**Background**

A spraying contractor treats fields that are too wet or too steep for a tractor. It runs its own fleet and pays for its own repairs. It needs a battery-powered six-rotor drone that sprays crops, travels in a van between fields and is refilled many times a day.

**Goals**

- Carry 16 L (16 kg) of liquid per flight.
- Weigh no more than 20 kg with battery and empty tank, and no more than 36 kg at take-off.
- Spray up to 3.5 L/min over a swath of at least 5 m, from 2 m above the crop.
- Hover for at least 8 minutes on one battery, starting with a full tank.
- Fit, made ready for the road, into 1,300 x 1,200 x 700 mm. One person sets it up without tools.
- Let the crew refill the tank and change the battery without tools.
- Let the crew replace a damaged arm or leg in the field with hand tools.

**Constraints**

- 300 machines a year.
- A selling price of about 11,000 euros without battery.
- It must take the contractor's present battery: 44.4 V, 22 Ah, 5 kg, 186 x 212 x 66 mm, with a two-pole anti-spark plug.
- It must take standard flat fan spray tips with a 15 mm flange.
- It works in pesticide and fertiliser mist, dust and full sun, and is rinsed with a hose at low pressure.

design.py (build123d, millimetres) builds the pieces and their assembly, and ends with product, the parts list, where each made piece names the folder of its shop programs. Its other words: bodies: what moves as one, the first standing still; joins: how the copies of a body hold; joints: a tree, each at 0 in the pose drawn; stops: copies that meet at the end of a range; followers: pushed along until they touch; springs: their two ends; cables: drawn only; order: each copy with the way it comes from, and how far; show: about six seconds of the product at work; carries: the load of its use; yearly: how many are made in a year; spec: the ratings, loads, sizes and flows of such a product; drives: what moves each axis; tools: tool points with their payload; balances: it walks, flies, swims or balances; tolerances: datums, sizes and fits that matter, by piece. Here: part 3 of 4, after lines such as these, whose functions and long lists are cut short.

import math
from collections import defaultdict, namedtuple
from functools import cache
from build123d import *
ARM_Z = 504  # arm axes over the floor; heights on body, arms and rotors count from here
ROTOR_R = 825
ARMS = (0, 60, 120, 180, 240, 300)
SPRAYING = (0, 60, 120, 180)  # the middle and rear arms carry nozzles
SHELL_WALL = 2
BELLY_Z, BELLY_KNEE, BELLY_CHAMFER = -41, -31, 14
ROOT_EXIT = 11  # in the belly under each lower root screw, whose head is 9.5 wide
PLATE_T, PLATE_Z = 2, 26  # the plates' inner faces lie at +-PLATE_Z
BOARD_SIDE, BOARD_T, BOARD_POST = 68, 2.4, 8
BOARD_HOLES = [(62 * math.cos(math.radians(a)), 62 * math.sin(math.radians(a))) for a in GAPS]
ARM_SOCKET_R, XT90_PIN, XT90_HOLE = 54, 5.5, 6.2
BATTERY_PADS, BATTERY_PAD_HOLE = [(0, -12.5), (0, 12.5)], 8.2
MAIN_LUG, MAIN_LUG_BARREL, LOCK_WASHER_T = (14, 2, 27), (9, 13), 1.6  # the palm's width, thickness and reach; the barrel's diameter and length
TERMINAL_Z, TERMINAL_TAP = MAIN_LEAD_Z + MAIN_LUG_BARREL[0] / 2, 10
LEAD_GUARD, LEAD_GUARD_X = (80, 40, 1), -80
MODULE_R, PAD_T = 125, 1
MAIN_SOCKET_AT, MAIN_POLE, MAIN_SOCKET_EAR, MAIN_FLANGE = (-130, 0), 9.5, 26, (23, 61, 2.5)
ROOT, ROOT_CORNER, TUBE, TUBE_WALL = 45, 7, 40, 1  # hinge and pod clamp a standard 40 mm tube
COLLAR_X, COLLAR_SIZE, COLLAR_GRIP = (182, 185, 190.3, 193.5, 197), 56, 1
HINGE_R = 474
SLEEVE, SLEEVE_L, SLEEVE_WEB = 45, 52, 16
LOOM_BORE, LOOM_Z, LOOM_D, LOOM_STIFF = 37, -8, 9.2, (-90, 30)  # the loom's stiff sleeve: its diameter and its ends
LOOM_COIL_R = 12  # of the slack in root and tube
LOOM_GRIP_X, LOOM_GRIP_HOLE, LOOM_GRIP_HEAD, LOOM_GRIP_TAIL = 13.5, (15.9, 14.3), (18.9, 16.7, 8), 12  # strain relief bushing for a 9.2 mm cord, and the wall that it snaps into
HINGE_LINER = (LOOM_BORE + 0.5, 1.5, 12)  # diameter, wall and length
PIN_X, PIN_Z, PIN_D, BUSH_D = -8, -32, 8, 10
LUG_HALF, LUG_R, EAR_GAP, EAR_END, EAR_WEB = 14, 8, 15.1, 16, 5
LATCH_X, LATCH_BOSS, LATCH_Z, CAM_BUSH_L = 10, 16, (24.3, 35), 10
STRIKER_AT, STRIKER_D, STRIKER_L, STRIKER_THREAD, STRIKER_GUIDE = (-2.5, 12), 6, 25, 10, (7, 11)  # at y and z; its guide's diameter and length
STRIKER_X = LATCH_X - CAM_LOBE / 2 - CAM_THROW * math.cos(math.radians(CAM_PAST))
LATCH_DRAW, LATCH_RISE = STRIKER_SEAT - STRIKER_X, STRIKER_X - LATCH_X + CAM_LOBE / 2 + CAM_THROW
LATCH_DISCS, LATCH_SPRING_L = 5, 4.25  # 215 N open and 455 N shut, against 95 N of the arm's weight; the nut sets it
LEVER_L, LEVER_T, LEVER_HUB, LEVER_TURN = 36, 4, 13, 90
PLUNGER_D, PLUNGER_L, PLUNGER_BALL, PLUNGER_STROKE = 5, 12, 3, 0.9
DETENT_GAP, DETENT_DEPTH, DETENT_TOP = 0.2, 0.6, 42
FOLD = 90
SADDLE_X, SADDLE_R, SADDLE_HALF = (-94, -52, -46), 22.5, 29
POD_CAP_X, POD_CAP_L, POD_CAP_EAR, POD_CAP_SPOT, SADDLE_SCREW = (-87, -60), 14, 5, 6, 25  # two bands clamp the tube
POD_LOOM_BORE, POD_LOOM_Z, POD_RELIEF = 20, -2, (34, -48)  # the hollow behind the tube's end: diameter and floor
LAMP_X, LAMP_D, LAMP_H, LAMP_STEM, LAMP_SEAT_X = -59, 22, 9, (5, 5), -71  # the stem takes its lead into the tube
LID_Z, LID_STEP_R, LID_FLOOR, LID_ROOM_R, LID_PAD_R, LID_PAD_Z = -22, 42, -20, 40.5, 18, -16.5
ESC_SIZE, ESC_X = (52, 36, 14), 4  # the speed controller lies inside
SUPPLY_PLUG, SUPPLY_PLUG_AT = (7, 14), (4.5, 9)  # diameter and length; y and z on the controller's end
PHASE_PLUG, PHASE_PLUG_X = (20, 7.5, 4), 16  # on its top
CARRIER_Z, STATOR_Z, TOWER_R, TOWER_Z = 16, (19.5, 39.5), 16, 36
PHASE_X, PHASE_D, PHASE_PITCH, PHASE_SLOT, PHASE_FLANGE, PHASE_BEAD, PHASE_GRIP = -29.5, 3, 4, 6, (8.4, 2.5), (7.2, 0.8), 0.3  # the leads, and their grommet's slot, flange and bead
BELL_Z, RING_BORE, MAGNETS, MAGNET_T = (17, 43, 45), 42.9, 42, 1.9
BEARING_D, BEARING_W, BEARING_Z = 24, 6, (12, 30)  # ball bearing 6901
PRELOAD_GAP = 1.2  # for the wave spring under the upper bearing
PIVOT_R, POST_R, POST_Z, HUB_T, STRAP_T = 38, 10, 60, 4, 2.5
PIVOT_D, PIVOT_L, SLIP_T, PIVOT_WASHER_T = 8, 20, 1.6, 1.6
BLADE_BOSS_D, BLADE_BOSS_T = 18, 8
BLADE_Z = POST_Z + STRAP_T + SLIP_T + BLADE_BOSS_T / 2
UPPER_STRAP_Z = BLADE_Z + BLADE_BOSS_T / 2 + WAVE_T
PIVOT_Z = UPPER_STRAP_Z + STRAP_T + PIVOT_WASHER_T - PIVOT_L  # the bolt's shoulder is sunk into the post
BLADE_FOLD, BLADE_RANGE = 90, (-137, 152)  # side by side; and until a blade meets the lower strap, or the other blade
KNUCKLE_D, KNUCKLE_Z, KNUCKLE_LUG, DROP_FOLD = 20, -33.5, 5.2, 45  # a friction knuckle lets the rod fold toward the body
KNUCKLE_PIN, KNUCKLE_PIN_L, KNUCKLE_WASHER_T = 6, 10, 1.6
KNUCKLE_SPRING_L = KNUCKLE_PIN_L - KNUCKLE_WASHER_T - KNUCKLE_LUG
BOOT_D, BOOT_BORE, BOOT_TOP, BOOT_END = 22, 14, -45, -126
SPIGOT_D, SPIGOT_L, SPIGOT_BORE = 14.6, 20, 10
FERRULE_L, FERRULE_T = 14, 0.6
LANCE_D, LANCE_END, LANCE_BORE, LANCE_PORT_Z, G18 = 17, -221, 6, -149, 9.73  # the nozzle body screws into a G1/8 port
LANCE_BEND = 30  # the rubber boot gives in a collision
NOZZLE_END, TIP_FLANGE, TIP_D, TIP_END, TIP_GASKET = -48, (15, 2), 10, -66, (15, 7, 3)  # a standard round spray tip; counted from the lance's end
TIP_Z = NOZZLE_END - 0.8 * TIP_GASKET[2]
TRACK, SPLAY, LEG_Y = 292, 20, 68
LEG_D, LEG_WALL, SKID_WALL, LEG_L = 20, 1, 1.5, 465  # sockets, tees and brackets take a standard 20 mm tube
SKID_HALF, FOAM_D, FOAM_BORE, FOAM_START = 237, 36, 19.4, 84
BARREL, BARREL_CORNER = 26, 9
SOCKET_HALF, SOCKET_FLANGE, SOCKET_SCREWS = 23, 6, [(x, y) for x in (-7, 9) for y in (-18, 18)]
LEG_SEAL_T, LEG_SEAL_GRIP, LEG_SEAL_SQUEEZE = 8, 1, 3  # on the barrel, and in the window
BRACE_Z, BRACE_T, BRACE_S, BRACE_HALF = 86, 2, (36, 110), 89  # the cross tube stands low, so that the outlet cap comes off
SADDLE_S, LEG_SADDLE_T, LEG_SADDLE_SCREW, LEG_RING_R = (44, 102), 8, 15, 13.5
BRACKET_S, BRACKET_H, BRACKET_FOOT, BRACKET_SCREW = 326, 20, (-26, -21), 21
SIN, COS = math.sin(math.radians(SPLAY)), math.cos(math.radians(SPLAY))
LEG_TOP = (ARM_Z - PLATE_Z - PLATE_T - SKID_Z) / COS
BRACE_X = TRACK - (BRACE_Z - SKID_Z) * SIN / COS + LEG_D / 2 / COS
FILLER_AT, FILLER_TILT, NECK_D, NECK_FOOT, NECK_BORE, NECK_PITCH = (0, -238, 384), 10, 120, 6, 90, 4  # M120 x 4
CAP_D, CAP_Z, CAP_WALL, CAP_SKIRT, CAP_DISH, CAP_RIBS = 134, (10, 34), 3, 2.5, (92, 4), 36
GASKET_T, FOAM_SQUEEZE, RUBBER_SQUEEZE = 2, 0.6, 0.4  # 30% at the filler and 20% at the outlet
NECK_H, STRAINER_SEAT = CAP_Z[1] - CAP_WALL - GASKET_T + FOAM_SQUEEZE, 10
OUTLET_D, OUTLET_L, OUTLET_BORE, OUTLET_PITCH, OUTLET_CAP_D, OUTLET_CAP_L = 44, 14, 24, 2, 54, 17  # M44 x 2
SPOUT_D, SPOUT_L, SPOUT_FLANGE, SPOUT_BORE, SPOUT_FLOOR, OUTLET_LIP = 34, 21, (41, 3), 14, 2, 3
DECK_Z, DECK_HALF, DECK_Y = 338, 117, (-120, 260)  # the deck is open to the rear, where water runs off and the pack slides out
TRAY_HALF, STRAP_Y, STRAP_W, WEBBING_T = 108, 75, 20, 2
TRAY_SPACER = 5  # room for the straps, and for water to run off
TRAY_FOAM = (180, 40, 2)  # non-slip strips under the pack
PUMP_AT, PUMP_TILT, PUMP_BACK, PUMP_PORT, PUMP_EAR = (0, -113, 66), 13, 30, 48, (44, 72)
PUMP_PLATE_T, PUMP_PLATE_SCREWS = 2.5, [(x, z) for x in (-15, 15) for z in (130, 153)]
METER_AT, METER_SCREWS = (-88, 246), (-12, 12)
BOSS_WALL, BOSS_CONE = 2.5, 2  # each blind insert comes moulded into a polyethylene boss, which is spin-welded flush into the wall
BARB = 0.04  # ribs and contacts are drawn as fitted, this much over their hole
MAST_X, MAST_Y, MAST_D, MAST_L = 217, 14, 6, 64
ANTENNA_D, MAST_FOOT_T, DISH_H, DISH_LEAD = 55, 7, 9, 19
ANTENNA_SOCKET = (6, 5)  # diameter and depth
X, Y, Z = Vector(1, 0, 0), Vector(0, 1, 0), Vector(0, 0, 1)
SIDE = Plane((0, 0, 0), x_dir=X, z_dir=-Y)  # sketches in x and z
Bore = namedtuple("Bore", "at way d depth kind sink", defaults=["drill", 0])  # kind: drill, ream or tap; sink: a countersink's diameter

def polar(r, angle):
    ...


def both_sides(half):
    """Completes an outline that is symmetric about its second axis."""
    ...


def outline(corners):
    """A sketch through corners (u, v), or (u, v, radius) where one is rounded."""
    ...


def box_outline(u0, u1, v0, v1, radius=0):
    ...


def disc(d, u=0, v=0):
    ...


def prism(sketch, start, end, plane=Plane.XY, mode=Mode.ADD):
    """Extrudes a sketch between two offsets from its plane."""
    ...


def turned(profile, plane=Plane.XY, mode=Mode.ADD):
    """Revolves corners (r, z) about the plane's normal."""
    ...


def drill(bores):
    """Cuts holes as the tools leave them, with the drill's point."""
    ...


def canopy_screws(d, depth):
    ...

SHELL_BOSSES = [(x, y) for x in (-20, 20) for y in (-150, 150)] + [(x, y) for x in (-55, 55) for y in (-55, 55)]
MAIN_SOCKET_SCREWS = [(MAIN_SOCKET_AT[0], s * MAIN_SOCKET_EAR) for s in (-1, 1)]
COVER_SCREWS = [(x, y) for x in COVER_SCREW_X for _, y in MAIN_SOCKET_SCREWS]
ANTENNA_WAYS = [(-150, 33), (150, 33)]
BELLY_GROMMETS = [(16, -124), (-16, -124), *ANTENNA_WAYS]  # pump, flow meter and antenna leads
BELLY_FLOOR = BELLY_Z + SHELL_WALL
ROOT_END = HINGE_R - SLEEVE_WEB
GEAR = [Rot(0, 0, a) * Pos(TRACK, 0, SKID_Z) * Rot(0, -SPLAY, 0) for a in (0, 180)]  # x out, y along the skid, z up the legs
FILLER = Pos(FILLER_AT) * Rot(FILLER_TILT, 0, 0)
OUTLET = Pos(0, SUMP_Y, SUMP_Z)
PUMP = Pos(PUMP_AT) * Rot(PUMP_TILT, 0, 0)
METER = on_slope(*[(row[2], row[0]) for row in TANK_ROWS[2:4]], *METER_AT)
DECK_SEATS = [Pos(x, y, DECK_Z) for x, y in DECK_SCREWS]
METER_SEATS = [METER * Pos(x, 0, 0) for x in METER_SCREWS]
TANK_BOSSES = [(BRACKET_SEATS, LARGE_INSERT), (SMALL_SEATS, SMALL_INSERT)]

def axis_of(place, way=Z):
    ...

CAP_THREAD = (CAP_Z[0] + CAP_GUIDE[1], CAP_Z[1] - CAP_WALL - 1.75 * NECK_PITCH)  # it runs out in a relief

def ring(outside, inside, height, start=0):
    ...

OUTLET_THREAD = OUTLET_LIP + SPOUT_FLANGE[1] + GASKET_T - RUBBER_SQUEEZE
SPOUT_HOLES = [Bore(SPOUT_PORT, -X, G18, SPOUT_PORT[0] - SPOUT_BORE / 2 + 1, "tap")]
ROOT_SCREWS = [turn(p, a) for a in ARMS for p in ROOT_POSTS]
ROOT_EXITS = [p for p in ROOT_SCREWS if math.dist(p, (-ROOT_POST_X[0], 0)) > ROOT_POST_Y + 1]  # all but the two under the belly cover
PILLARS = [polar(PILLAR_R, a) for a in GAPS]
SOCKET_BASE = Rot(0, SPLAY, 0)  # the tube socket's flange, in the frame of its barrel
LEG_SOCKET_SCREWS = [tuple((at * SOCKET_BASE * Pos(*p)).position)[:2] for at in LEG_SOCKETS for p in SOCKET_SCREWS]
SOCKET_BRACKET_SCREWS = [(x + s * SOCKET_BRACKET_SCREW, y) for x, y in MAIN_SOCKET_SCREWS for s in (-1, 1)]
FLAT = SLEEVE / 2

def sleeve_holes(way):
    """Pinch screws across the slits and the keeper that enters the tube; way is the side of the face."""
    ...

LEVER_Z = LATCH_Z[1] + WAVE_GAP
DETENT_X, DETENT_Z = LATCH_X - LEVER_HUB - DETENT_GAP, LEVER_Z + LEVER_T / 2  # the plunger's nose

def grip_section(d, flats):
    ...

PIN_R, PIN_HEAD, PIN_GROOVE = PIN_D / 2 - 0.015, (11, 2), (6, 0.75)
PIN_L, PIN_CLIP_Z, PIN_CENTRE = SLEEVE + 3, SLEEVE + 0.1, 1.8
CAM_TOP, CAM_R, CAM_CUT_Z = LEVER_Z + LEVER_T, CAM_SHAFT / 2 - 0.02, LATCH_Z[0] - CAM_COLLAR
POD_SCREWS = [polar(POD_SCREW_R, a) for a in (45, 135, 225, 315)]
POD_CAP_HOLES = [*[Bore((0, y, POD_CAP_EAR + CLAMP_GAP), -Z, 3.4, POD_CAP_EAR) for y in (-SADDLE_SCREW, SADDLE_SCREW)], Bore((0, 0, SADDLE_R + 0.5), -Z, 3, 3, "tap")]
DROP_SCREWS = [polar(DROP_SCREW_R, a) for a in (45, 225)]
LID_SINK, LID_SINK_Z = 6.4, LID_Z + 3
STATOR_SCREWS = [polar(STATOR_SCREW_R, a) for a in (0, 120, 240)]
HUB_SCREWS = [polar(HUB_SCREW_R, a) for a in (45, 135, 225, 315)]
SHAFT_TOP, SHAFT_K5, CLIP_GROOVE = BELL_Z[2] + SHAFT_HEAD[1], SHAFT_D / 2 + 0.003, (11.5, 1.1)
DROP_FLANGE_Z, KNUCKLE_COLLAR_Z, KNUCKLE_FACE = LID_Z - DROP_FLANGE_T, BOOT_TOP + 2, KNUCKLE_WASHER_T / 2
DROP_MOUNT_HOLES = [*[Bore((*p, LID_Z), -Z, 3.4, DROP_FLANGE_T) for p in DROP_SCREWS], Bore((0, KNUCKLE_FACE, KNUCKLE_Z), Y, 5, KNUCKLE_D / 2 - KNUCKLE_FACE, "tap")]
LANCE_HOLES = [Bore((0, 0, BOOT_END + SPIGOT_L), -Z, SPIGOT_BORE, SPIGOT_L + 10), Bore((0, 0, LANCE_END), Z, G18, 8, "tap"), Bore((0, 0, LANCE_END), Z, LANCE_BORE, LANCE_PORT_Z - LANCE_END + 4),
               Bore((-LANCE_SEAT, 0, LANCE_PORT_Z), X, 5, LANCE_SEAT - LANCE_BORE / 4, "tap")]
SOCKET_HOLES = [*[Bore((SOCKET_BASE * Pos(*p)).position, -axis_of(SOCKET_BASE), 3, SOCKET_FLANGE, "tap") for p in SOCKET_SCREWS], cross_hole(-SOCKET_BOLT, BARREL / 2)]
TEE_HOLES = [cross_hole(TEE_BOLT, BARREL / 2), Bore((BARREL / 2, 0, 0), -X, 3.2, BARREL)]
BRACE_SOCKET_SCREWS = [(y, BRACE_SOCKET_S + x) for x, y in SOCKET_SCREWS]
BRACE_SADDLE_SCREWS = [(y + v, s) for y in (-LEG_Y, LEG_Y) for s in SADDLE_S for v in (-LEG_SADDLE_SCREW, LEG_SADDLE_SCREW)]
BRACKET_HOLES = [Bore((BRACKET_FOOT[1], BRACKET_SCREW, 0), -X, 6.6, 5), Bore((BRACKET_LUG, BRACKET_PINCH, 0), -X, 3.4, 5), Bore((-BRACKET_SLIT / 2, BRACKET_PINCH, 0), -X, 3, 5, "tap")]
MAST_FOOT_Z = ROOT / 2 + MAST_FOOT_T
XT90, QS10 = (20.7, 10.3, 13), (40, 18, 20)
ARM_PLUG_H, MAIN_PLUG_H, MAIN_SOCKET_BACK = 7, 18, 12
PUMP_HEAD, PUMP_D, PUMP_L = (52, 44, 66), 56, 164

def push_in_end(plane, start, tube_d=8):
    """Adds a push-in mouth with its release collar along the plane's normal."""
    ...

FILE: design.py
def make_pump_elbow():
    """G1/8 to 8 mm tube; the hexagon seats on z = 0 and the tube leaves along x."""
    with BuildPart() as elbow:
        prism(disc(G18), -6, 0)
        with BuildSketch():
            RegularPolygon(6.5, 6, major_radius=False)
        extrude(amount=8)
        turned([(0, 8), (5, 8), (5, 20), (7.5, 20), (7.5, 37, 4), (0, 37)])
        push_in_end(Plane.YZ.shift_origin((0, 0, 29)), 5)
        prism(disc(5.6), -6, 31, mode=Mode.SUBTRACT)
        prism(disc(5.6, 0, 29), 0, 8, Plane.YZ, Mode.SUBTRACT)
    return elbow.part


# Thread, its length, across flats, height, tube and bore
LANCE_FITTING, SUCTION_FITTING = (5, 4, 8, 14, 6, 2.5), (G18, 7.5, 12, 17, 8, 5)


def push_on(thread, length, across, height, hose, bore):
    """The union nut pinches the tube on a cone; the hexagon seats on z = 0."""
    with BuildPart() as fitting:
        turned([(0, -length), (thread / 2, -length), (thread / 2, 0), (across / 2 - 1, 0), (across / 2 - 1, 5), (across / 2, 5), (across / 2, height, 0.5), (0, height)])
        with BuildSketch():
            RegularPolygon(across / 2, 6, major_radius=False)
        extrude(amount=4)
        prism(disc(bore), -length, height, mode=Mode.SUBTRACT)
        prism(disc(hose), height - 3, height, mode=Mode.SUBTRACT)
    return fitting.part


def make_lance_fitting():
    return push_on(*LANCE_FITTING)


def make_suction_fitting():
    return push_on(*SUCTION_FITTING)


def make_hose_tee():
    with BuildPart() as tee:
        prism(disc(11), -5, 5)
        prism(disc(11), 0, 8, Plane.YZ)
        for plane, start in ((Plane.XY, 4), (Plane.YX, 4), (Plane.YZ, 7.5)):
            push_in_end(plane, start)
        prism(disc(6), -7, 7, mode=Mode.SUBTRACT)
        prism(disc(6), 0, 10, Plane.YZ, Mode.SUBTRACT)
    return tee.part


def make_hose_coupling():
    with BuildPart() as coupling:
        prism(disc(11), -2, 2)
        push_in_end(Plane.XY, 1.5, 6)
        push_in_end(Plane.YX, 1.5)
        prism(disc(4), -5, 5, mode=Mode.SUBTRACT)
    return coupling.part


def cable_tie(big, small):
    """Drawn round a tube and a fitting or hose that touch, the latter toward -y."""
    far = (big + small) / 2
    sin = (big - small) / 2 / far
    cos = math.sqrt(1 - sin * sin)
    with BuildPart() as tie:
        for grow, mode in ((1, Mode.ADD), (0, Mode.SUBTRACT)):
            a, b = big / 2 + grow, small / 2 + grow
            top, low = Vector(a * cos, -a * sin), Vector(b * cos, -far - b * sin)
            left_top, left_low = Vector(-top.X, top.Y), Vector(-low.X, low.Y)
            band = Wire([Edge.make_three_point_arc(top, (0, a), left_top), Edge.make_line(left_top, left_low), Edge.make_three_point_arc(left_low, (0, -far - b), low), Edge.make_line(low, top)])
            prism(Face(band), -1.8, 1.8, mode=mode)
    return tie.part


def make_arm_tie():
    return cable_tie(TUBE, 14)


def make_hose_tie():
    return cable_tie(TUBE, 8)


def make_leg_tie():
    return cable_tie(LEG_D, 14)


METER_AXIS = (-24, 15)


def make_flow_meter():
    """Its ears lie on z = 0; liquid passes along x."""
    y, z = METER_AXIS
    with BuildPart() as meter:
        prism(box_outline(-18, 18, y, 6, 5), 0, 3)
        prism(disc(24, 0, y), 0, z + 9)
        across = Plane.YZ.shift_origin((0, y, z))
        push_in_end(across, 4)
        push_in_end(across.reverse(), 4)
        prism(disc(6), -8, 8, across, Mode.SUBTRACT)
        drill([Bore((x, 0, 3), -Z, 4.5, 3) for x in METER_SCREWS])
    return meter.part


BAYONET = [(7.6, -36), (7.6, -41), (8.1, -41), (7.6, -44)]


def make_nozzle_body():
    """G1/8 at the top, with its anti-drip diaphragm valve toward -x."""
    with BuildPart() as body:
        turned([(0, 7), (G18 / 2, 7), (G18 / 2, 0), (8, 0), (8, -36), *BAYONET, (BAYONET[0][0], NOZZLE_END), (0, NOZZLE_END)])
        valve = Plane((0, 0, -16), x_dir=Y, z_dir=-X)
        turned([(0, 0), (7, 0), (7, 9), (13, 9), (13, 27, 2), (7, 27), (7, 40, 1), (0, 40)], valve)
        prism(disc(5), NOZZLE_END, 7, mode=Mode.SUBTRACT)
    return body.part

def make_nozzle_cap():
    """Its round seat draws the tip against the gasket, whichever way the fan lies."""
    bore, seat, mouth = BAYONET[0][0], TIP_Z - TIP_FLANGE[1], TIP_D / 2 + 0.2
    with BuildPart() as cap:
        turned([BAYONET[0], (10, -36), (13, -41, 3), (13, -55, 5), (mouth + 1, -59), (mouth, -59), (mouth, seat), (bore, seat), (bore, -44), (8.1, -44), (8.1, -41), BAYONET[1]])
        with PolarLocations(0, 4):
            add(prism(outline([(9, -38), (13, -38, 2), (16.5, -45, 3), (12, -56), (9, -56)]), -2, 2, SIDE, Mode.PRIVATE))
    return cap.part


def make_nozzle_tip():
    """The fan leaves along its slot, which lies along x."""
    (flange, thick), r = TIP_FLANGE, TIP_D / 2
    with BuildPart() as tip:
        turned([(2.5, TIP_Z), (flange / 2, TIP_Z), (flange / 2, TIP_Z - thick), (r, TIP_Z - thick), (r, TIP_END, 2.5), (0.8, TIP_END), (0.8, TIP_END + 4), (2.5, TIP_END + 6)])
        prism(outline(both_sides([(1.2, TIP_END - 1), (0.2, TIP_END + 3)])), -r, r, Plane.YZ, Mode.SUBTRACT)
    return tip.part


def make_antenna():
    with BuildPart() as dome:
        turned([(0, 0), (ANTENNA_D / 2 - 1, 0), (ANTENNA_D / 2 - 2, 11, 8), (0, 13)])
        prism(disc(ANTENNA_SOCKET[0], 0, DISH_LEAD), 0, ANTENNA_SOCKET[1], mode=Mode.SUBTRACT)
    return dome.part


# ---------------------------------------------------------------- standard parts
def hex_socket(across, top, deep):
    with BuildSketch(Plane.XY.offset(top)) as key:
        RegularPolygon(across / 2, 6, major_radius=False)
    extrude(key.sketch, -deep, mode=Mode.SUBTRACT)


def make_screw(standard, d, length):
    shank = [(0, -length), (0.39 * d, -length), (d / 2, 0.12 * d - length), (d / 2, 0)]
    with BuildPart() as screw:
        if standard == "ISO4762":
            r = {3: 2.75, 4: 3.5}[d]
            turned([*shank, (r, 0), (r, 0.9 * d), (0.9 * r, d), (0, d)])
            hex_socket({3: 2.5, 4: 3}[d], d, 0.55 * d)
        elif standard == "ISO7380":
            r, k = 0.95 * d, 0.55 * d
            turned([*shank, (r, 0), (r, 0.15 * k), (0.9 * r, 0.4 * k), (0.68 * r, 0.76 * k), (0.41 * r, k), (0, k)])
            hex_socket({3: 2, 4: 2.5, 5: 3, 6: 4}[d], k, 0.6 * k)
        else:
            turned([(0, -length), (0.3, -length), (d / 2, 0.8 * d - length), (d / 2, 0), (2.75, 0), (2.75, 1.4), (1.8, 2.4), (0, 2.4)])
            with Locations((0, 0, 2.4)):
                Box(3, 0.7, 2.6, mode=Mode.SUBTRACT)
                Box(0.7, 3, 2.6, mode=Mode.SUBTRACT)
    return screw.part


def make_lock_nut(d):
    across, high, total = {3: (5.5, 2.4, 4), 4: (7, 3.2, 5), 6: (10, 5.2, 7)}[d]
    with BuildPart() as nut:
        with BuildSketch():
            RegularPolygon(across / 2, 6, major_radius=False)
        extrude(amount=high)
        turned([(0, high), (0.47 * across, high), (0.4 * across, total), (0, total)])
        prism(disc(d), 0, total, mode=Mode.SUBTRACT)
    return nut.part


def make_standoff(length):
    with BuildPart() as post:
        with BuildSketch():
            RegularPolygon(2.75, 6, major_radius=False)
            Circle(1.5, mode=Mode.SUBTRACT)
        extrude(amount=length)
    return post.part


# Shoulder and its length, thread and its length, neck and its length, head and its height
BLADE_BOLT, KNUCKLE_BOLT = (PIVOT_D, PIVOT_L, 6, 11, 4.6, 2.6, 13, 5.5), (KNUCKLE_PIN, KNUCKLE_PIN_L, 5, 9.5, 3.9, 2.5, 10, 4.5)


def make_shoulder_screw(d, length, thread, reach, neck, run, head, high):
    with BuildPart() as bolt:
        turned([(0, -reach), (thread / 2, -reach), (thread / 2, -run), (neck / 2, -run), (neck / 2, 0), (d / 2 - 0.01, 0), (d / 2 - 0.01, length),
                (head / 2, length), (head / 2, length + high - 0.5), (head / 2 - 0.5, length + high), (0, length + high)])
        hex_socket(d / 2, length + high, 0.6 * high)
    return bolt.part


def make_bearing_outer_ring():
    """With its balls and seals."""
    with BuildPart() as race:
        add(ring(BEARING_D, 16.4, BEARING_W))
        chamfer(race.edges().filter_by(GeomType.CIRCLE).group_by(SortBy.RADIUS)[-1], 0.3)
    return race.part


def make_hinge_bush():
    with BuildPart() as bush:
        turned([(PIN_D / 2, -6.5), (BUSH_D / 2 - 0.45, -6.5), (BUSH_D / 2, -5.7), (BUSH_D / 2, 0), (7.5, 0), (7.5, 1), (PIN_D / 2, 1)])
    return bush.part


def make_pin_clip():
    with BuildPart() as clip:
        prism(disc(12) - disc(PIN_GROOVE[0]) - box_outline(0, 7, -2.6, 2.6), 0, 0.7)
    return clip.part


def make_shaft_clip():
    with BuildPart() as clip:
        with BuildSketch():
            add(disc(14.4, 0, 0.35))
            add(box_outline(-5, 5, -8, -3))
            Circle(CLIP_GROOVE[0] / 2, mode=Mode.SUBTRACT)
            add(box_outline(-1.65, 1.65, -10, 0), mode=Mode.SUBTRACT)
        extrude(amount=1)
    return clip.part


def make_plunger_body():
    """Its nose lies on z = 0."""
    r, room = PLUNGER_D / 2, PLUNGER_BALL / 2 + 0.05
    with BuildPart() as body:
        turned([(0, -PLUNGER_L), (r - 0.4, -PLUNGER_L), (r, 0.4 - PLUNGER_L), (r, -0.4), (r - 0.4, 0), (room - 0.09, 0), (room - 0.09, -0.18), (room, -0.18), (room, -7), (0, -7)])
        prism(box_outline(-r, r, -0.4, 0.4), -PLUNGER_L, 0.9 - PLUNGER_L, mode=Mode.SUBTRACT)
    return body.part


def make_plunger_ball():
    with BuildPart() as ball:
        Sphere(PLUNGER_BALL / 2)
    return ball.part


def make_disc_springs(count, length):
    """Cones of 0.7 mm strip, turn about, as they are squeezed."""
    bore, rim, step = 3.1, 6.25, length / count
    cone = step - 0.7
    with BuildPart() as stack:
        for n in range(count):
            section = [(bore, 0), (bore + 0.3, 0), (rim, cone), (rim, step), (rim - 0.3, step), (bore, step - cone)]
            turned([(r, n * step + (step - z if n % 2 else z)) for r, z in section])
    return stack.part


def make_loom_grip():
    """Its head seats on z = 0, and its split tail snaps in behind the wall."""
    (d, flats), wall = LOOM_GRIP_HOLE, SLEEVE_WEB - LOOM_GRIP_X
    with BuildPart() as grip:
        turned([(0, 0), (d / 2 - 0.1, 0), (d / 2 - 0.1, -wall - 0.1), (d / 2 + 0.5, -wall - 0.1), (d / 2 - 0.9, -LOOM_GRIP_TAIL), (0, -LOOM_GRIP_TAIL)])
        prism(box_outline(-d, d, 0.1 - flats / 2, flats / 2 - 0.1), -LOOM_GRIP_TAIL, 0, mode=Mode.INTERSECT)
        prism(box_outline(-0.7, 0.7, -d, d), -LOOM_GRIP_TAIL, 0, mode=Mode.SUBTRACT)
        prism(grip_section(*LOOM_GRIP_HEAD[:2]), 0, LOOM_GRIP_HEAD[2])
        prism(disc(LOOM_D), -LOOM_GRIP_TAIL, LOOM_GRIP_HEAD[2], mode=Mode.SUBTRACT)
    return grip.part


def make_boot_ferrule():
    """As crimped: its lip grips the spigot, and its sleeve the rubber."""
    r, lip = BOOT_D / 2 + FERRULE_T / 2, (SPIGOT_D - BARB) / 2
    with BuildPart() as ferrule:
        turned([(lip, 0), (r, 0, FERRULE_T), (r, FERRULE_L), (r - FERRULE_T, FERRULE_L), (r - FERRULE_T, FERRULE_T), (lip, FERRULE_T)])
    return ferrule.part


def make_tank_boss(thread, d, length):
    """Its cone melts into the countersunk hole as it is spun; its foot is closed."""
    r, foot = d / 2 + BOSS_WALL, -length - BOSS_WALL
    with BuildPart() as boss:
        turned([(d / 2, 0), (r + BOSS_CONE, 0), (r - 0.1, -BOSS_CONE - 0.1), (r - 0.1, foot, 2), (0, foot), (0, -length), (d / 2, -length)])
    return boss.part


def make_tank_insert(thread, d, length):
    """Closed at its foot; its knurl and grooves aren't drawn."""
    with BuildPart() as insert:
        turned([(thread / 2, 0), (d / 2, 0), (d / 2, -length), (0, -length), (0, 1.5 - length), (thread / 2, 1.5 - length)])
    return insert.part


def make_skid_plug():
    with BuildPart() as plug:
        bore = LEG_D / 2 - SKID_WALL + BARB
        turned([(0, 3), (LEG_D / 2, 3, 1), (LEG_D / 2, 0), (bore, 0), (bore, -10), (bore - 1, -11), (bore - 2, -11), (bore - 2, 0), (0, 0)])
    return plug.part


def make_belly_plug():
    """Shuts the way out of a root screw."""
    r = ROOT_EXIT / 2
    with BuildPart() as plug:
        turned([(0, -1.5), (r + 1.5, -1.5), (r + 1.5, 0), (r, 0), (r, SHELL_WALL), (r + 1, SHELL_WALL), (r - 0.5, SHELL_WALL + 1.5), (0, SHELL_WALL + 1.5)])
    return plug.part


def make_grommet():
    with BuildPart() as grommet:
        turned([(3.5, -1.5), (7, -1.5), (7, 0), (5, 0), (5, SHELL_WALL), (7, SHELL_WALL), (7, SHELL_WALL + 1.5), (3.5, SHELL_WALL + 1.5)])
        prism(box_outline(0, 8, -0.05, 0.05), -2, SHELL_WALL + 2, mode=Mode.SUBTRACT)
    return grommet.part


# ---------------------------------------------------------------- where each copy goes, in the order of assembly
PLACES, BODIES = defaultdict(list), defaultdict(list, frame=[])
ORDER, JOINS, JOINTS, STOPS, FOLLOWERS, SPRINGS, DRIVES, CABLES = [], [], [], [], [], [], [], []
BODY = Pos(0, 0, ARM_Z)
FLIP = Rot(180, 0, 0)


def xyz(vector):
    return [round(v, 4) for v in vector]


def spot(place, *point):
    return xyz((place * Pos(*point)).position)


def copy_of(piece, place, body="frame"):
    PLACES[piece].append(place)
    name = f"{piece}-{len(PLACES[piece])}"
    BODIES[body].append(name)
    return name


def put(steps, names, way, travel):
    steps.append({"put": names, "from": xyz(way), "travel": travel})


def fit(steps, piece, places, way=Z, travel=40, body="frame"):
    """Fits one copy or several alike; way is where they come from, in the piece's own axes."""
    many = isinstance(places, list)
    places = places if many else [places]
    names, ways = [copy_of(piece, place, body) for place in places], defaultdict(list)
    for name, place in zip(names, places):
        ways[tuple(xyz(axis_of(place, way)))].append(name)
    for direction, alike in ways.items():
        put(steps, alike, direction, travel)
    return names if many else names[0]


def screws(steps, piece, places, body="frame"):
    return fit(steps, piece, places, Z, float(piece.rpartition("x")[2]) + 4, body)


def group(steps, name):
    """Starts a group that is built aside."""
    steps.append({"group": name, "steps": []})
    return steps[-1]["steps"]


def join(how, piece, *others):
    JOINS.extend([piece, other, how] for other in others)


def head_on(bore):
    """The place of a screw in that hole."""
    return Plane(bore.at, z_dir=-bore.way).location


def hinge(name, on, moves, place, axis, **more):
    JOINTS.append({"name": name, "type": "hinge", "on": on, "moves": moves, "at": spot(place, 0, 0, 0), "axis": xyz(axis_of(place, axis)), **more})


def cross_bolts(steps, places):
    screws(steps, "Cap screw M3x30", places)
    fit(steps, "Lock nut M3", [at * Pos(0, 0, -BARREL) * FLIP for at in places], Z, 10)


def build_side_frame(k):
    """Skid, two legs, brace plate and the brackets for the tank."""
    g, steps = GEAR[k], group(ORDER, f"side frame {k + 1}")
    skid = fit(steps, "Skid", g)
    feet = []
    for s in (-1, 1):
        foot = g * Pos(0, s * LEG_Y, 0)
        tee = fit(steps, "Skid tee", foot, Y * s, 200)
        cross_bolts(steps, [foot * head_on(TEE_HOLES[1])])
        leg = fit(steps, "Leg", foot, Z, 30)
        cross_bolts(steps, [foot * Rot(0, 0, 90 + 90 * s) * head_on(TEE_HOLES[0])])
        end = g * Rot(-90 * s, 0, 0)
        foam = fit(steps, "Skid foam", end * Pos(0, 0, FOAM_START), Z, 170)
        plug = fit(steps, "Skid plug", end * Pos(0, 0, SKID_HALF), Z, 20)
        clamp = foot * Pos(0, 0, BRACKET_S) * Rot(90 + 90 * s, 0, 0)
        bracket = fit(steps, "Tank bracket", clamp, Z * -s, 180)
        screws(steps, "Cap screw M3x12", [clamp * head_on(BRACKET_HOLES[1])])
        top, head = foot * Pos(0, 0, LEG_TOP), group(steps, f"leg socket {k + 1} {s}")
        socket = fit(head, "Tube socket", top)
        join("glue", socket, fit(head, "Leg seal", top * SOCKET_BASE * Pos(0, 0, -SOCKET_FLANGE - LEG_SEAL_T), Vector(SIN, 0, -COS), 45))
        put(steps, [f"@leg socket {k + 1} {s}"], axis_of(top), 45)
        cross_bolts(steps, [top * Rot(0, 0, 90 - 90 * s) * head_on(SOCKET_HOLES[-1])])
        # No tube is glued: each comes out when its bolts are undone
        join("clamp", leg, tee, socket)
        join("press", skid, plug, foam)
        join("clamp", bracket, leg)
        feet.append((foot, leg, clamp))
    face = g * Plane.YZ.offset(LEG_D / 2).location
    fit(steps, "Brace plate", face)
    for foot, leg, _ in feet:
        join("clamp", leg, *fit(steps, "Leg saddle", [foot * Pos(0, 0, s - LEG_SADDLE_T / 2) for s in SADDLE_S], -X, 30))
    screws(steps, "Button screw M3x10", [face * Pos(*p, BRACE_T) for p in BRACE_SADDLE_SCREWS])
    seat = Rot(0, 0, 180 * k) * Plane((BRACE_X, 0, BRACE_Z), x_dir=Z, z_dir=X).location
    fit(steps, "Tube socket", seat, -Z, 30)
    screws(steps, "Button screw M3x8", [face * Pos(*p, BRACE_T) for p in BRACE_SOCKET_SCREWS])
    return seat, feet


def build_tank():
    """The tank with its outlet, pump, flow meter and battery tray."""
    steps = group(ORDER, "tank")
    tank = fit(steps, "Tank", Location())
    for seats, (m, *_) in TANK_BOSSES:
        for seat in seats:
            boss = copy_of(f"Tank boss M{m}", seat)
            put(steps, [boss, copy_of(f"Tank insert M{m}", seat)], axis_of(seat), 20)
            join("weld", tank, boss)
    join("weld", tank, fit(steps, "Filler neck", FILLER, Z, 10), fit(steps, "Outlet neck", OUTLET, -Z, 10))
    union = group(steps, "outlet")
    fit(union, "Outlet cap", OUTLET_CAP, body="outlet cap")
    spout = fit(union, "Outlet spout", OUTLET_SPOUT, Z, 30, "spout")
    fit(union, "Suction fitting", OUTLET_PORT, Z, 10, "spout")
    gasket = fit(union, "Outlet gasket", OUTLET_SPOUT * Pos(0, 0, -RUBBER_SQUEEZE / 2), Z, 20, "outlet cap")
    put(steps, ["@outlet"], -Z, 25)  # the spout is held toward the pump while the cap is tightened
    JOINTS.append({"name": "outlet", "type": "screw", "on": "frame", "moves": "outlet cap", "at": spot(OUTLET, 0, 0, -OUTLET_L), "axis": xyz(-Z),
                   "pitch": OUTLET_PITCH, "range": [0, round(360 * (OUTLET_CAP_L - OUTLET_THREAD) / OUTLET_PITCH)], "comes_out": True})
    hinge("spout", "outlet cap", "spout", OUTLET_SPOUT, Z, holds_by=[gasket, spout])
    plate_at = PUMP * Plane.XZ.offset(-PUMP_BACK - PUMP_PLATE_T).location
    fit(steps, "Pump bracket", plate_at)
    screws(steps, "Button screw M4x10", [plate_at * Pos(*p, PUMP_PLATE_T) for p in PUMP_PLATE_SCREWS])
    pump, rotor = copy_of("Pump", PUMP), copy_of("Pump rotor", PUMP, "pump rotor")
    put(steps, [pump, rotor], axis_of(PUMP, -Y), 200)
    ears = [plate_at * Pos(x, PUMP_EAR[1], 0) for x in (-PUMP_EAR[0], PUMP_EAR[0])]
    screws(steps, "Cap screw M4x14", [at * Pos(0, 0, PUMP_PLATE_T + 6) for at in ears])
    fit(steps, "Lock nut M4", [at * FLIP for at in ears], Z, 10)
    fit(steps, "Pump elbow", PUMP_OUT, Z, 12)
    fit(steps, "Suction fitting", PUMP_IN, Z, 12)
    hinge("pump", "frame", "pump rotor", PUMP * Pos(0, 0, PUMP_L / 2), Z)
    DRIVES.append({"joint": "pump", "by": [pump, rotor], "rated": 0.12, "peak": 0.3, "speed": 21000})
    fit(steps, "Flow meter", METER)
    screws(steps, "Button screw M4x10", [at * Pos(0, 0, 3) for at in METER_SEATS])
    fit(steps, "Tray spacer", DECK_SEATS, Z, 10)
    tray = fit(steps, "Battery tray", Pos(0, 0, DECK_Z + TRAY_SPACER))
    screws(steps, "Cap screw M4x14", [at * Pos(0, 0, TRAY_SPACER + PLATE_T) for at in DECK_SEATS])
    join("glue", tray, *fit(steps, "Tray foam", [PACK * Pos(0, y, -TRAY_FOAM[2]) for y in (-STRAP_Y, STRAP_Y)], Z, 10))
    return tank, tray


def build_base():
    """The bottom plate with the arm roots, the power board, the lower shell and the battery's feed."""
    steps = group(ORDER, "base")
    under = BODY * Pos(0, 0, -PLATE_Z - PLATE_T)
    bottom = fit(steps, "Bottom plate", under)
    join("snap", bottom, *fit(steps, "Grommet", [under * Pos(*p) for p in ANTENNA_WAYS], -Z, 10))
    join("glue", bottom, fit(steps, "Lead guard", under * Pos(LEAD_GUARD_X, 0, 0) * FLIP, Z, 10))
    fit(steps, "Socket bracket", [BODY * Pos(*p, BELLY_FLOOR) for p in MAIN_SOCKET_SCREWS], -Z, 10)
    screws(steps, "Button screw M3x8", [BODY * Pos(*p, -PLATE_Z) for p in SOCKET_BRACKET_SCREWS])
    places = [BODY * Rot(0, 0, a) for a in ARMS]
    roots = fit(steps, "Arm root", places, Z, 30)
    screws(steps, "Button screw M5x12", [under * Pos(*p) * FLIP for p in ROOT_SCREWS])
    for root, collar in zip(roots, fit(steps, "Root collar", places, X, ROOT_END - COLLAR_X[0] + 5)):
        join("press", root, collar)
    fit(steps, "Board post", [BODY * Pos(*p, -PLATE_Z) for p in BOARD_HOLES])
    fit(steps, "Hatch pillar", [BODY * Pos(*p, -PLATE_Z) for p in PILLARS])
    screws(steps, "Button screw M3x5", [under * Pos(*p) * FLIP for p in BOARD_HOLES])
    screws(steps, "Button screw M3x8", [under * Pos(*p) * FLIP for p in PILLARS])
    board = fit(steps, "Power board", BOARD * Pos(0, 0, -BOARD_T), Z, 60)
    sockets = fit(steps, "Arm socket", [BOARD * Rot(0, 0, a) * Pos(ARM_SOCKET_R, 0, 0) for a in ARMS])
    join("solder", board, *sockets, *fit(steps, "Board terminal", [BODY * Pos(*p, TERMINAL_Z) for p in BATTERY_PADS], -Z, 40))
    screws(steps, "Button screw M3x6", [BOARD * Pos(*p) for p in BOARD_HOLES])
    pan = group(steps, "lower shell")
    shell = fit(pan, "Lower shell", BODY)
    join("snap", shell, *fit(pan, "Grommet", [BODY * Pos(*p, BELLY_Z) for p in BELLY_GROMMETS], -Z, 10))
    join("snap", shell, *fit(pan, "Belly plug", [BODY * Pos(*p, BELLY_Z) for p in ROOT_EXITS], -Z, 10))
    put(steps, ["@lower shell"], -Z, 70)
    screws(steps, "Tapping screw 2.9x9.5", [BODY * Pos(*p, -PLATE_Z) for p in SHELL_BOSSES])
    # The socket comes from the bench with its leads soldered in and their lugs crimped on
    inlet = fit(steps, "Main socket", MAIN_SOCKET, Z, 20)
    screws(steps, "Cap screw M3x12", [BODY * Pos(*p, BELLY_Z - MAIN_FLANGE[2]) * FLIP for p in MAIN_SOCKET_SCREWS])
    lugs = [BODY * Pos(*p, TERMINAL_Z) * Rot(0, 180, 0) for p in BATTERY_PADS]
    fit(steps, "Main lug", lugs, Z, 20)
    fit(steps, "Lock washer M6", [at * Pos(0, 0, MAIN_LUG[1]) for at in lugs], Z, 15)
    screws(steps, "Button screw M6x12", [at * Pos(0, 0, MAIN_LUG[1] + LOCK_WASHER_T) for at in lugs])
    cover = BODY * Pos(0, 0, BELLY_Z - SHELL_WALL)
    fit(steps, "Belly cover", cover, -Z, 10)
    screws(steps, "Tapping screw 2.9x9.5", [cover * Pos(*p) * FLIP for p in COVER_SCREWS])
    return roots, sockets, inlet


def sleeve_screws(steps, arm, way, body):
    face, holes = arm * Pos(HINGE_R, 0, 0), sleeve_holes(way)
    screws(steps, "Button screw M3x6", [face * head_on(holes[0])], body)
    screws(steps, "Cap screw M3x12", [face * head_on(hole) for hole in holes[1::2]], body)


def build_hinge(steps, k, arm):
    """The folding joint with its latch, and the outer tube."""
    face, outer_body, lever_body, bolt_body = arm * Pos(HINGE_R, 0, 0), f"arm {k}", f"latch {k}", f"striker {k}"
    inner = fit(steps, "Inner hinge", face, X, 50)
    pin_at, latch = face * Pos(PIN_X, 0, PIN_Z), face * Pos(LATCH_X, 0, 0)
    join("press", inner, *fit(steps, "Hinge bush", [pin_at * Rot(a, 0, 0) * Pos(0, 0, LUG_HALF) for a in (90, -90)], Z, 20))
    join("press", inner, fit(steps, "Hinge liner", face * Plane.YZ.location * Pos(0, 0, -HINGE_LINER[2]), Z, 16))
    join("press", inner, fit(steps, "Cam bush", latch * Pos(0, 0, LATCH_Z[0] + 0.2), Z, 14))
    cam = fit(steps, "Latch cam", latch, -Z, 90, lever_body)
    half = group(steps, f"outer hinge {k}")
    outer = fit(half, "Outer hinge", face, body=outer_body)
    bolt = face * Plane((0, *STRIKER_AT), x_dir=Z, z_dir=X).location
    striker = fit(half, "Latch striker", bolt * Pos(0, 0, STRIKER_X), -Z, 35, bolt_body)
    spring = fit(half, "Latch spring", bolt * Pos(0, 0, SLEEVE_WEB + LATCH_SPRING_L) * FLIP, -Z, 45, outer_body)
    fit(half, "Lock nut M6", bolt * Pos(0, 0, SLEEVE_WEB + LATCH_SPRING_L), Z, 40, bolt_body)
    join("snap", outer, fit(half, "Loom grip", face * Plane((LOOM_GRIP_X, 0, LOOM_Z), x_dir=Y, z_dir=-X).location, Z, 30, outer_body))  # shut on the loom's stiff sleeve
    put(steps, [f"@outer hinge {k}"], -Z, 70)
    head = pin_at * Rot(90, 0, 0) * Pos(0, 0, -FLAT)
    fit(steps, "Hinge pin", head, -Z, 55, outer_body)
    fit(steps, "Pin clip", head * Pos(0, 0, PIN_CLIP_Z + 0.02), -X, 12, outer_body)
    pipe = fit(steps, "Arm tube", arm, X, 50, outer_body)
    sleeve_screws(steps, arm, 1, outer_body)
    fit(steps, "Wave washer", latch * Pos(0, 0, LATCH_Z[1]), Z, 12)
    lever = fit(steps, "Latch lever", latch * Pos(0, 0, LEVER_Z), Z, 12, lever_body)
    fit(steps, "Lever washer", latch * Pos(0, 0, CAM_TOP), Z, 8, lever_body)
    screws(steps, "Button screw M3x8", [latch * Pos(0, 0, CAM_TOP + 0.8)], lever_body)
    nose = face * Plane((DETENT_X, 0, DETENT_Z), x_dir=Y, z_dir=X).location
    out = DETENT_GAP + DETENT_DEPTH  # how far the ball stands out
    plunger, ball = copy_of("Plunger body", nose), copy_of("Plunger ball", nose * Pos(0, 0, out - PLUNGER_BALL / 2), f"ball {k}")
    put(steps, [plunger, ball], axis_of(nose, -Z), 16)
    JOINTS.append({"name": f"detent {k}", "type": "slide", "on": "frame", "moves": f"ball {k}", "at": spot(nose, 0, 0, 0), "axis": xyz(axis_of(nose, -Z)), "range": [out - PLUNGER_STROKE, out]})
    FOLLOWERS.append({"joint": f"detent {k}", "between": [ball, lever], "toward": -1})
    hinge(f"latch {k}", "frame", lever_body, latch * Pos(0, 0, LEVER_Z), -Z, range=[0, LEVER_TURN], holds_by=[ball, lever])
    # The two middle nozzle rods are folded in first, so that they pass over the landing gear
    first = {f"latch {k}": LEVER_TURN, **({f"drop {k}": DROP_FOLD} if ARMS[k - 1] in (0, 180) else {})}
    hinge(f"fold {k}", "frame", outer_body, pin_at, Y, range=[0, FOLD], after=first, holds_by=[cam, striker])
    JOINTS.append({"name": bolt_body, "type": "slide", "on": outer_body, "moves": bolt_body, "at": spot(bolt, 0, 0, LOOM_GRIP_X), "axis": xyz(axis_of(bolt)),
                   "range": xyz((-LATCH_RISE, LATCH_DRAW))})
    FOLLOWERS.append({"joint": bolt_body, "between": [striker, cam], "toward": 1})
    SPRINGS.append({"copy": spring, "from": [outer_body, spot(bolt, 0, 0, SLEEVE_WEB)], "to": [bolt_body, spot(bolt, 0, 0, SLEEVE_WEB + LATCH_SPRING_L)]})
    STOPS.append({"joint": bolt_body, "at": round(LATCH_DRAW, 4), "between": [striker, outer]})
    STOPS.extend({"joint": f"latch {k}", "at": at, "between": [lever, inner]} for at in (0, LEVER_TURN))
    STOPS.extend({"joint": f"fold {k}", "at": at, "between": [outer, inner]} for at in (0, FOLD))
    return inner, outer, pipe


def build_motor(steps, k, axis):
    """The outrunner on its carrier. No pressing force passes through a bearing's balls."""
    fixed, turning = f"arm {k}", f"rotor {k}"

    def bearing(into, z):
        rings = [copy_of("Bearing outer ring", axis * Pos(0, 0, z), fixed), copy_of("Bearing inner ring", axis * Pos(0, 0, z), turning)]
        put(into, rings, -Z, 35)
        return rings

    motor = group(steps, f"motor {k}")
    carrier = fit(motor, "Stator carrier", axis, body=fixed)
    join("snap", carrier, fit(motor, "Phase grommet", axis * Pos(PHASE_X, 0, 0), -Z, 10, fixed))
    stator = fit(motor, "Stator", axis, Z, 30, fixed)
    screws(motor, "Button screw M3x8", [axis * Pos(*p, STATOR_Z[0] + 2.5) for p in STATOR_SCREWS], fixed)
    fit(motor, "Bearing spring", axis * Pos(0, 0, BEARING_Z[1] - PRELOAD_GAP), Z, 15, fixed)
    bell = group(motor, f"bell {k}")
    cap = fit(bell, "Rotor cap", axis, body=turning)
    magnets = fit(bell, "Magnet ring", axis, -Z, 15, turning)
    shaft = fit(bell, "Rotor shaft", axis, Z, 45, turning)
    _, upper = bearing(bell, BEARING_Z[1])  # pressed on by its inner ring; its outer ring slides into the carrier, onto the spring
    put(motor, [f"@bell {k}"], Z, 45)
    race, lower = bearing(motor, BEARING_Z[0])  # pressed home with a sleeve that bears on both rings; it takes the thrust
    clip = fit(motor, "Shaft clip", axis * Pos(0, 0, BEARING_Z[0] - 1), -Z, 8, turning)
    join("press", cap, magnets, shaft)  # the magnet ring has retaining compound as well
    join("press", shaft, upper, lower)
    join("press", carrier, race)
    join("snap", clip, shaft)
    put(steps, [f"@motor {k}"], Z, 30)
    hinge(turning, fixed, turning, axis * Pos(0, 0, BEARING_Z[1]), Z * hand_of(k))
    # At 0.095 N m/A the winding's 30 A give 2.8 N m for good. Hover with a full tank takes 2.5 N m at 2,650 rpm for 63 N; the peak gives 155 N at 4,150 rpm
    DRIVES.append({"joint": turning, "by": [stator, magnets], "rated": 2.8, "peak": 6, "speed": 27000})


def hand_of(k):
    """Neighbours turn opposite ways."""
    return 1 if k % 2 else -1


def build_arm(k, root):
    """Folding joint, tube, pod and motor are built aside, and pushed onto the root."""
    arm, body, steps = BODY * Rot(0, 0, ARMS[k - 1]), f"arm {k}", group(ORDER, f"arm {k}")
    axis = arm * Pos(ROTOR_R, 0, 0)
    inner, outer, pipe = build_hinge(steps, k, arm)
    pod = fit(steps, "Motor pod", axis, -Z, 60, body)
    join("press", pod, fit(steps, "Loom sleeve", axis * Plane.YZ.offset(POD_RELIEF[1]).location * Pos(0, POD_LOOM_Z, 0), Z, 14, body))
    join("glue", pod, fit(steps, "White lamp" if ARMS[k - 1] in SPRAYING else "Green lamp", axis * Pos(LAMP_X, 0, -SADDLE_R) * FLIP, Z, 12, body))
    bands = [axis * Pos(x, 0, 0) for x in POD_CAP_X]
    caps = fit(steps, "Pod cap", bands, Z, 30, body)
    screws(steps, "Cap screw M3x12", [band * head_on(hole) for band in bands for hole in POD_CAP_HOLES[:-1]], body)
    screws(steps, "Button screw M3x6", [band * head_on(POD_CAP_HOLES[-1]) for band in bands], body)
    join("clamp", inner, root)
    join("clamp", pipe, outer, pod, *caps)
    build_motor(steps, k, axis)
    base = group(steps, f"pod lid {k}")
    lid = fit(base, "Pod lid", axis, body=body)
    seat = axis * Pos(ESC_X, 0, LID_PAD_Z)
    controller = fit(base, "Speed controller", seat, body=body)
    join("glue", lid, controller)
    # It is plugged in below the pod: the phase leads have a loop of slack, and the supply draws on that in the tube
    ends = [seat * Plane((-ESC_SIZE[0] / 2, s * SUPPLY_PLUG_AT[0], SUPPLY_PLUG_AT[1]), x_dir=Y, z_dir=-X).location for s in (-1, 1)]
    join("press", controller, *fit(base, "Supply plug", ends, Z, 12, body), fit(base, "Phase plug", seat * Pos(PHASE_PLUG_X, 0, ESC_SIZE[2]), Z, 12, body))
    put(steps, [f"@pod lid {k}"], -Z, 30)
    screws(steps, "Cap screw M3x35", [axis * Pos(*p, LID_SINK_Z) * FLIP for p in POD_SCREWS], body)
    put(ORDER, [f"@arm {k}"], axis_of(arm, X), 50)
    sleeve_screws(ORDER, arm, -1, "frame")
    return root, pipe

def build_nozzle(k, root, pipe):
    """The drop rod under a pod, and what ties its hose to the arm."""
    arm, body, link, rod = BODY * Rot(0, 0, ARMS[k - 1]), f"arm {k}", f"knuckle {k}", f"lance {k}"
    axis, steps = arm * Pos(ROTOR_R, 0, 0), group(ORDER, f"drop {k}")
    pivot = axis * head_on(DROP_MOUNT_HOLES[-1])
    mount = fit(steps, "Drop mount", axis, body=body)
    washer = fit(steps, "Knuckle washer", pivot, Z, 20, body)
    knuckle = fit(steps, "Drop knuckle", axis, -Y, 30, link)
    fit(steps, "Knuckle spring", pivot * Pos(0, 0, KNUCKLE_PIN_L - KNUCKLE_SPRING_L), Z, 15, body)
    fit(steps, "Knuckle bolt", pivot, Z, 25, body)
    upper = fit(steps, "Boot ferrule", axis * Pos(0, 0, BOOT_TOP) * FLIP, Z, 25, link)
    boot = fit(steps, "Drop boot", axis, -Z, 40, link)
    lower = fit(steps, "Boot ferrule", axis * Pos(0, 0, BOOT_END), -Z, 20, rod)
    lance = fit(steps, "Lance", axis, -Z, 40, rod)
    fit(steps, "Lance fitting", axis * head_on(LANCE_HOLES[-1]), Z, 10, rod)
    end, spray = axis * Pos(0, 0, LANCE_END), f"tip {k}"
    nozzle = fit(steps, "Nozzle body", end, -Z, 15, rod)
    gasket = fit(steps, "Nozzle gasket", end * Pos(0, 0, (NOZZLE_END + TIP_Z - TIP_GASKET[2]) / 2), -Z, 10, rod)
    tip = fit(steps, "Nozzle tip", end * Rot(0, 0, -ARMS[k - 1]), -Z, 10, spray)  # each fan is turned across the flight path
    join("snap", nozzle, fit(steps, "Nozzle cap", end, -Z, 35, rod))  # a quarter-turn bayonet
    join("press", boot, knuckle, lance)
    join("crimp", upper, knuckle, boot)
    join("crimp", lower, lance, boot)
    put(ORDER, [f"@drop {k}"], -Z, 30)
    for p in DROP_SCREWS:
        screw = copy_of("Cap screw M3x8", axis * Pos(*p, DROP_FLANGE_Z) * FLIP, body)
        ORDER.append({"put": [screw], "path": [[0, 0, -12], xyz(axis_of(axis, Vector(p)) * 4)]})
    hinge(f"drop {k}", body, link, axis * Pos(0, 0, KNUCKLE_Z), Y, range=[0, DROP_FOLD], holds_by=[washer, knuckle])
    STOPS.extend({"joint": f"drop {k}", "at": at, "between": [knuckle, mount]} for at in (0, DROP_FOLD))
    hinge(f"nozzle {k}", link, rod, axis * Pos(0, 0, (BOOT_TOP + BOOT_END) / 2), Y, range=[-LANCE_BEND, LANCE_BEND], flexes=boot)
    hinge(spray, rod, spray, end * Pos(0, 0, TIP_Z), Z, holds_by=[gasket, tip])
    across = arm * Plane.YZ.location
    coupling = fit(ORDER, "Hose coupling", across * Pos(0, -TUBE / 2 - 7, COUPLING_R), -Y, 20, body)
    tie("Arm tie", across * Pos(0, 0, COUPLING_R - 9), body, pipe, coupling)
    tie("Hose tie", across * Pos(0, 0, HOSE_TIE_R), "frame", root)


def tie(piece, place, body, *held):
    name = copy_of(piece, place, body)
    ORDER.append({"put": [name], "in_place": "tied"})
    join("tie", name, *held)


def build_propeller(k):
    """Its two blades are weighed, and paired within 0.2 g."""
    turning = f"rotor {k}"
    hub = BODY * Rot(0, 0, ARMS[k - 1]) * Pos(ROTOR_R, 0, 0) * Rot(0, 0, 90)
    fit(ORDER, "Propeller hub", hub, Z, 20, turning)
    screws(ORDER, "Button screw M4x10", [hub * Pos(*p, BELL_Z[2] + HUB_T) for p in HUB_SCREWS], turning)
    posts, blades = [hub * Rot(0, 0, a) * Pos(PIVOT_R, 0, 0) for a in (0, 180)], []
    ends = sorted(hand_of(k) * end for end in BLADE_RANGE)
    lower = fit(ORDER, "Hub strap", hub * Pos(0, 0, POST_Z), Z, 15, turning)
    fit(ORDER, "Slip washer", [post * Pos(0, 0, POST_Z + STRAP_T) for post in posts], Z, 15, turning)
    for post, side in zip(posts, "ab"):
        name, eye = f"blade {k}{side}", post * Pos(0, 0, BLADE_Z)
        moulding = group(ORDER, name)
        bush = fit(moulding, "Blade bush", eye, body=name)
        blades.append(fit(moulding, "Blade CCW" if hand_of(k) > 0 else "Blade CW", eye, body=name))
        join("overmould", blades[-1], bush)
        put(ORDER, [f"@{name}"], Z, 30)
        washer = fit(ORDER, "Blade spring", eye * Pos(0, 0, BLADE_BOSS_T / 2), Z, 15, turning)
        hinge(name, turning, name, eye, Z, range=ends, holds_by=[washer, blades[-1]])
    for side, blade, other in zip("ab", blades, blades[::-1]):
        STOPS.extend({"joint": f"blade {k}{side}", "at": hand_of(k) * end, "between": [blade, met]} for end, met in zip(BLADE_RANGE, (lower, other)))
    fit(ORDER, "Hub strap", hub * Pos(0, 0, UPPER_STRAP_Z), Z, 15, turning)
    fit(ORDER, "Washer M8", [post * Pos(0, 0, UPPER_STRAP_Z + STRAP_T) for post in posts], Z, 10, turning)
    fit(ORDER, "Blade bolt", [post * Pos(0, 0, PIVOT_Z) for post in posts], Z, 35, turning)


def stick_on(piece, place, base):
    """A module on its adhesive pad."""
    join("glue", fit(ORDER, "Adhesive pad", place, Z, 10), base, fit(ORDER, piece, place * Pos(0, 0, PAD_T), Z, 30))


OUTLET_CAP = OUTLET * Pos(0, 0, -OUTLET_L - OUTLET_THREAD)
OUTLET_SPOUT = OUTLET_CAP * Pos(0, 0, OUTLET_LIP + SPOUT_FLANGE[1])
OUTLET_PORT = OUTLET_SPOUT * head_on(SPOUT_HOLES[0])
PUMP_OUT, PUMP_IN = (PUMP * Plane((s * (PUMP_HEAD[0] / 2 + 8), 0, PUMP_PORT), x_dir=Z, z_dir=X * s).location for s in (-1, 1))
BOARD = BODY * Pos(0, 0, BOARD_POST + BOARD_T - PLATE_Z)
DECK = BODY * Pos(0, 0, PLATE_Z + PLATE_T)
MAIN_SOCKET = BODY * Pos(*MAIN_SOCKET_AT, BELLY_Z) * FLIP
MODULES = {name: DECK * Rot(0, 0, a) * Pos(MODULE_R, 0, 0) for name, a in (("Receiver", 30), ("Bus hub", 90), ("Power module", 150), ("Pump driver", 270), ("Radio", 330))}
PACK = Pos(0, 0, DECK_Z + TRAY_SPACER + PLATE_T + TRAY_FOAM[2])
MASTS = [BODY * Pos(x, 0, 0) for x in (-MAST_X, MAST_X)]
DROP = BODY * Pos(ROTOR_R, 0, 0)
COUPLING_R, HOSE_TIE_R, LEG_TEE_S = 690, 410, 405
LEG_TEES = [g * Pos(LEG_D / 2 + 7, s * LEG_Y, LEG_TEE_S) * Rot(0, 0, -45 * s) for g, s in zip(GEAR, (1, -1))]
FEED_TEE = Plane((70, LEG_D / 2 + 7, BRACE_Z), x_dir=Y, z_dir=X).location

# Landing gear and tank
sides = [build_side_frame(k) for k in (0, 1)]
tank, tray = build_tank()
put(ORDER, ["@side frame 1"], Z, 10)
cross_tube = fit(ORDER, "Cross tube", Plane((0, 0, BRACE_Z), x_dir=Z, z_dir=X).location, -Z, 40)
put(ORDER, ["@tank"], -X, 200)
put(ORDER, ["@side frame 2"], -X, 200)
for seat, feet in sides:
    cross_bolts(ORDER, [seat * head_on(SOCKET_HOLES[-1])])
    screws(ORDER, "Button screw M6x16", [clamp * head_on(BRACKET_HOLES[0]) for _, _, clamp in feet])

# Centre frame and arms
roots, arm_sockets, main_socket = build_base()
put(ORDER, ["@base"], Z, 60)
screws(ORDER, "Button screw M3x8", [BODY * Pos(*p, -PLATE_Z) for p in LEG_SOCKET_SCREWS])
arms = [build_arm(k, root) for k, root in enumerate(roots, 1)]
top_plate = fit(ORDER, "Top plate", BODY * Pos(0, 0, PLATE_Z))
join("snap", top_plate, *fit(ORDER, "Grommet", [BODY * Pos(*p, PLATE_Z) for p in ANTENNA_WAYS], Z, 10))
screws(ORDER, "Button screw M5x12", [DECK * Pos(*p) for p in ROOT_SCREWS])
for socket, plug in zip(arm_sockets, fit(ORDER, "Arm plug", [BOARD * Rot(0, 0, a) * Pos(ARM_SOCKET_R, 0, XT90[2]) for a in ARMS], Z, 50)):
    join("press", socket, plug)  # sprung contacts hold the plugs, which pull out by hand
hatch = fit(ORDER, "Hatch", BODY * Pos(0, 0, PLATE_Z))
screws(ORDER, "Button screw M3x10", [DECK * Pos(*p) for p in PILLARS])

# Electronics, canopy and antennas
stick_on("Flight controller", DECK, hatch)
for name, place in MODULES.items():
    stick_on(name, place, top_plate)
fit(ORDER, "Canopy", BODY, Z, 80)
screws(ORDER, "Tapping screw 2.9x9.5", [BODY * head_on(hole) * Pos(0, 0, -1) for hole in canopy_screws(3.2, 3)])
for place, root in zip(MASTS, (arms[3][0], arms[0][0])):
    stem = place * Pos(0, MAST_Y, MAST_FOOT_Z)
    foot, rod = fit(ORDER, "Mast foot", place), fit(ORDER, "Mast", stem, Z, 12)
    join("glue", foot, root, rod)
    join("glue", fit(ORDER, "Antenna dish", stem * Pos(0, 0, MAST_L), Z, 12), rod, fit(ORDER, "Antenna", stem * Pos(0, 0, MAST_L + DISH_H), Z, 10))

# Spray lines, propellers, filler and battery
for k, angle in enumerate(ARMS, 1):
    if angle in SPRAYING:
        build_nozzle(k, *arms[k - 1])
for place, g, s, (_, feet) in zip(LEG_TEES, GEAR, (1, -1), sides):
    tie("Leg tie", g * Pos(0, s * LEG_Y, LEG_TEE_S - 12) * Rot(0, 0, 90), "frame", feet[s > 0][1], fit(ORDER, "Hose tee", place, X, 30))
tie("Leg tie", FEED_TEE * Pos(-LEG_D / 2 - 7, 0, 12) * Rot(0, 0, 90), "frame", cross_tube, fit(ORDER, "Hose tee", FEED_TEE, X, 30))
for k in range(1, 7):
    build_propeller(k)
fit(ORDER, "Strainer", FILLER * Pos(0, 0, STRAINER_SEAT), Z, 70)
fit(ORDER, "Filler gasket", FILLER * Pos(0, 0, NECK_H - FOAM_SQUEEZE / 2), Z, 10)
lid = group(ORDER, "filler cap")
join("snap", fit(lid, "Filler cap", FILLER, body="filler cap"), fit(lid, "Vent valve", FILLER * Pos(0, 0, CAP_Z[1] - CAP_DISH[1] - CAP_WALL), -Z, 10, "filler cap"))
put(ORDER, ["@filler cap"], axis_of(FILLER), 30)
JOINTS.append({"name": "filler", "type": "screw", "on": "frame", "moves": "filler cap", "at": spot(FILLER, 0, 0, NECK_H), "axis": xyz(axis_of(FILLER)),
               "pitch": NECK_PITCH, "range": [0, round(360 * (NECK_H - CAP_THREAD[0]) / NECK_PITCH)], "comes_out": True})
battery = copy_of("Battery", PACK)
ORDER.append({"put": [battery], "path": [[0, 0, 28], [0, 340, 0]]})
for y in (-STRAP_Y, STRAP_Y):
    tie("Battery strap", PACK * Pos(0, y, 0), "frame", battery, tray)  # hook-and-loop, opened at each change of battery
main_plug = copy_of("Main plug", MAIN_SOCKET * Pos(0, 0, QS10[2] - MAIN_SOCKET_BACK))
ORDER.append({"put": [main_plug], "path": [[0, 0, -10], [-160, 0, 0]]})
join("press", main_socket, main_plug)


# ---------------------------------------------------------------- leads and hoses
def route(d, finish, *stretches):
    """A cable through stretches of (body, place, points)."""
    points = [(body, Vector(spot(place, *p))) for body, place, run in stretches for p in run]
    ways = [(b[1] - a[1]).normalized() for a, b in zip(points, points[1:])]
    ways = [ways[0], *((a + b).normalized() for a, b in zip(ways, ways[1:])), ways[-1]]
    CABLES.append({"d": d, "finish": finish, "through": [[body, xyz(p), xyz(way)] for (body, p), way in zip(points, ways)]})


def coil(start, end, turns, y, z):
    """Slack that winds along an arm and ends at the bottom, for a lead at y and z in its bundle."""
    count = round(6 * turns)
    return [(start + (end - start) * n / count, y + u, z + v) for n in range(count + 1) for u, v in [polar(LOOM_COIL_R, 60 * (n - count) - 90)]]


RED, BLACK, GREY, HOSE = "red plastic", "black plastic", "grey plastic", "white plastic"
WORLD = Location()
BOARD_TOP = BOARD_POST + BOARD_T - PLATE_Z
PLUG_TOP = BOARD_TOP + XT90[2] + ARM_PLUG_H
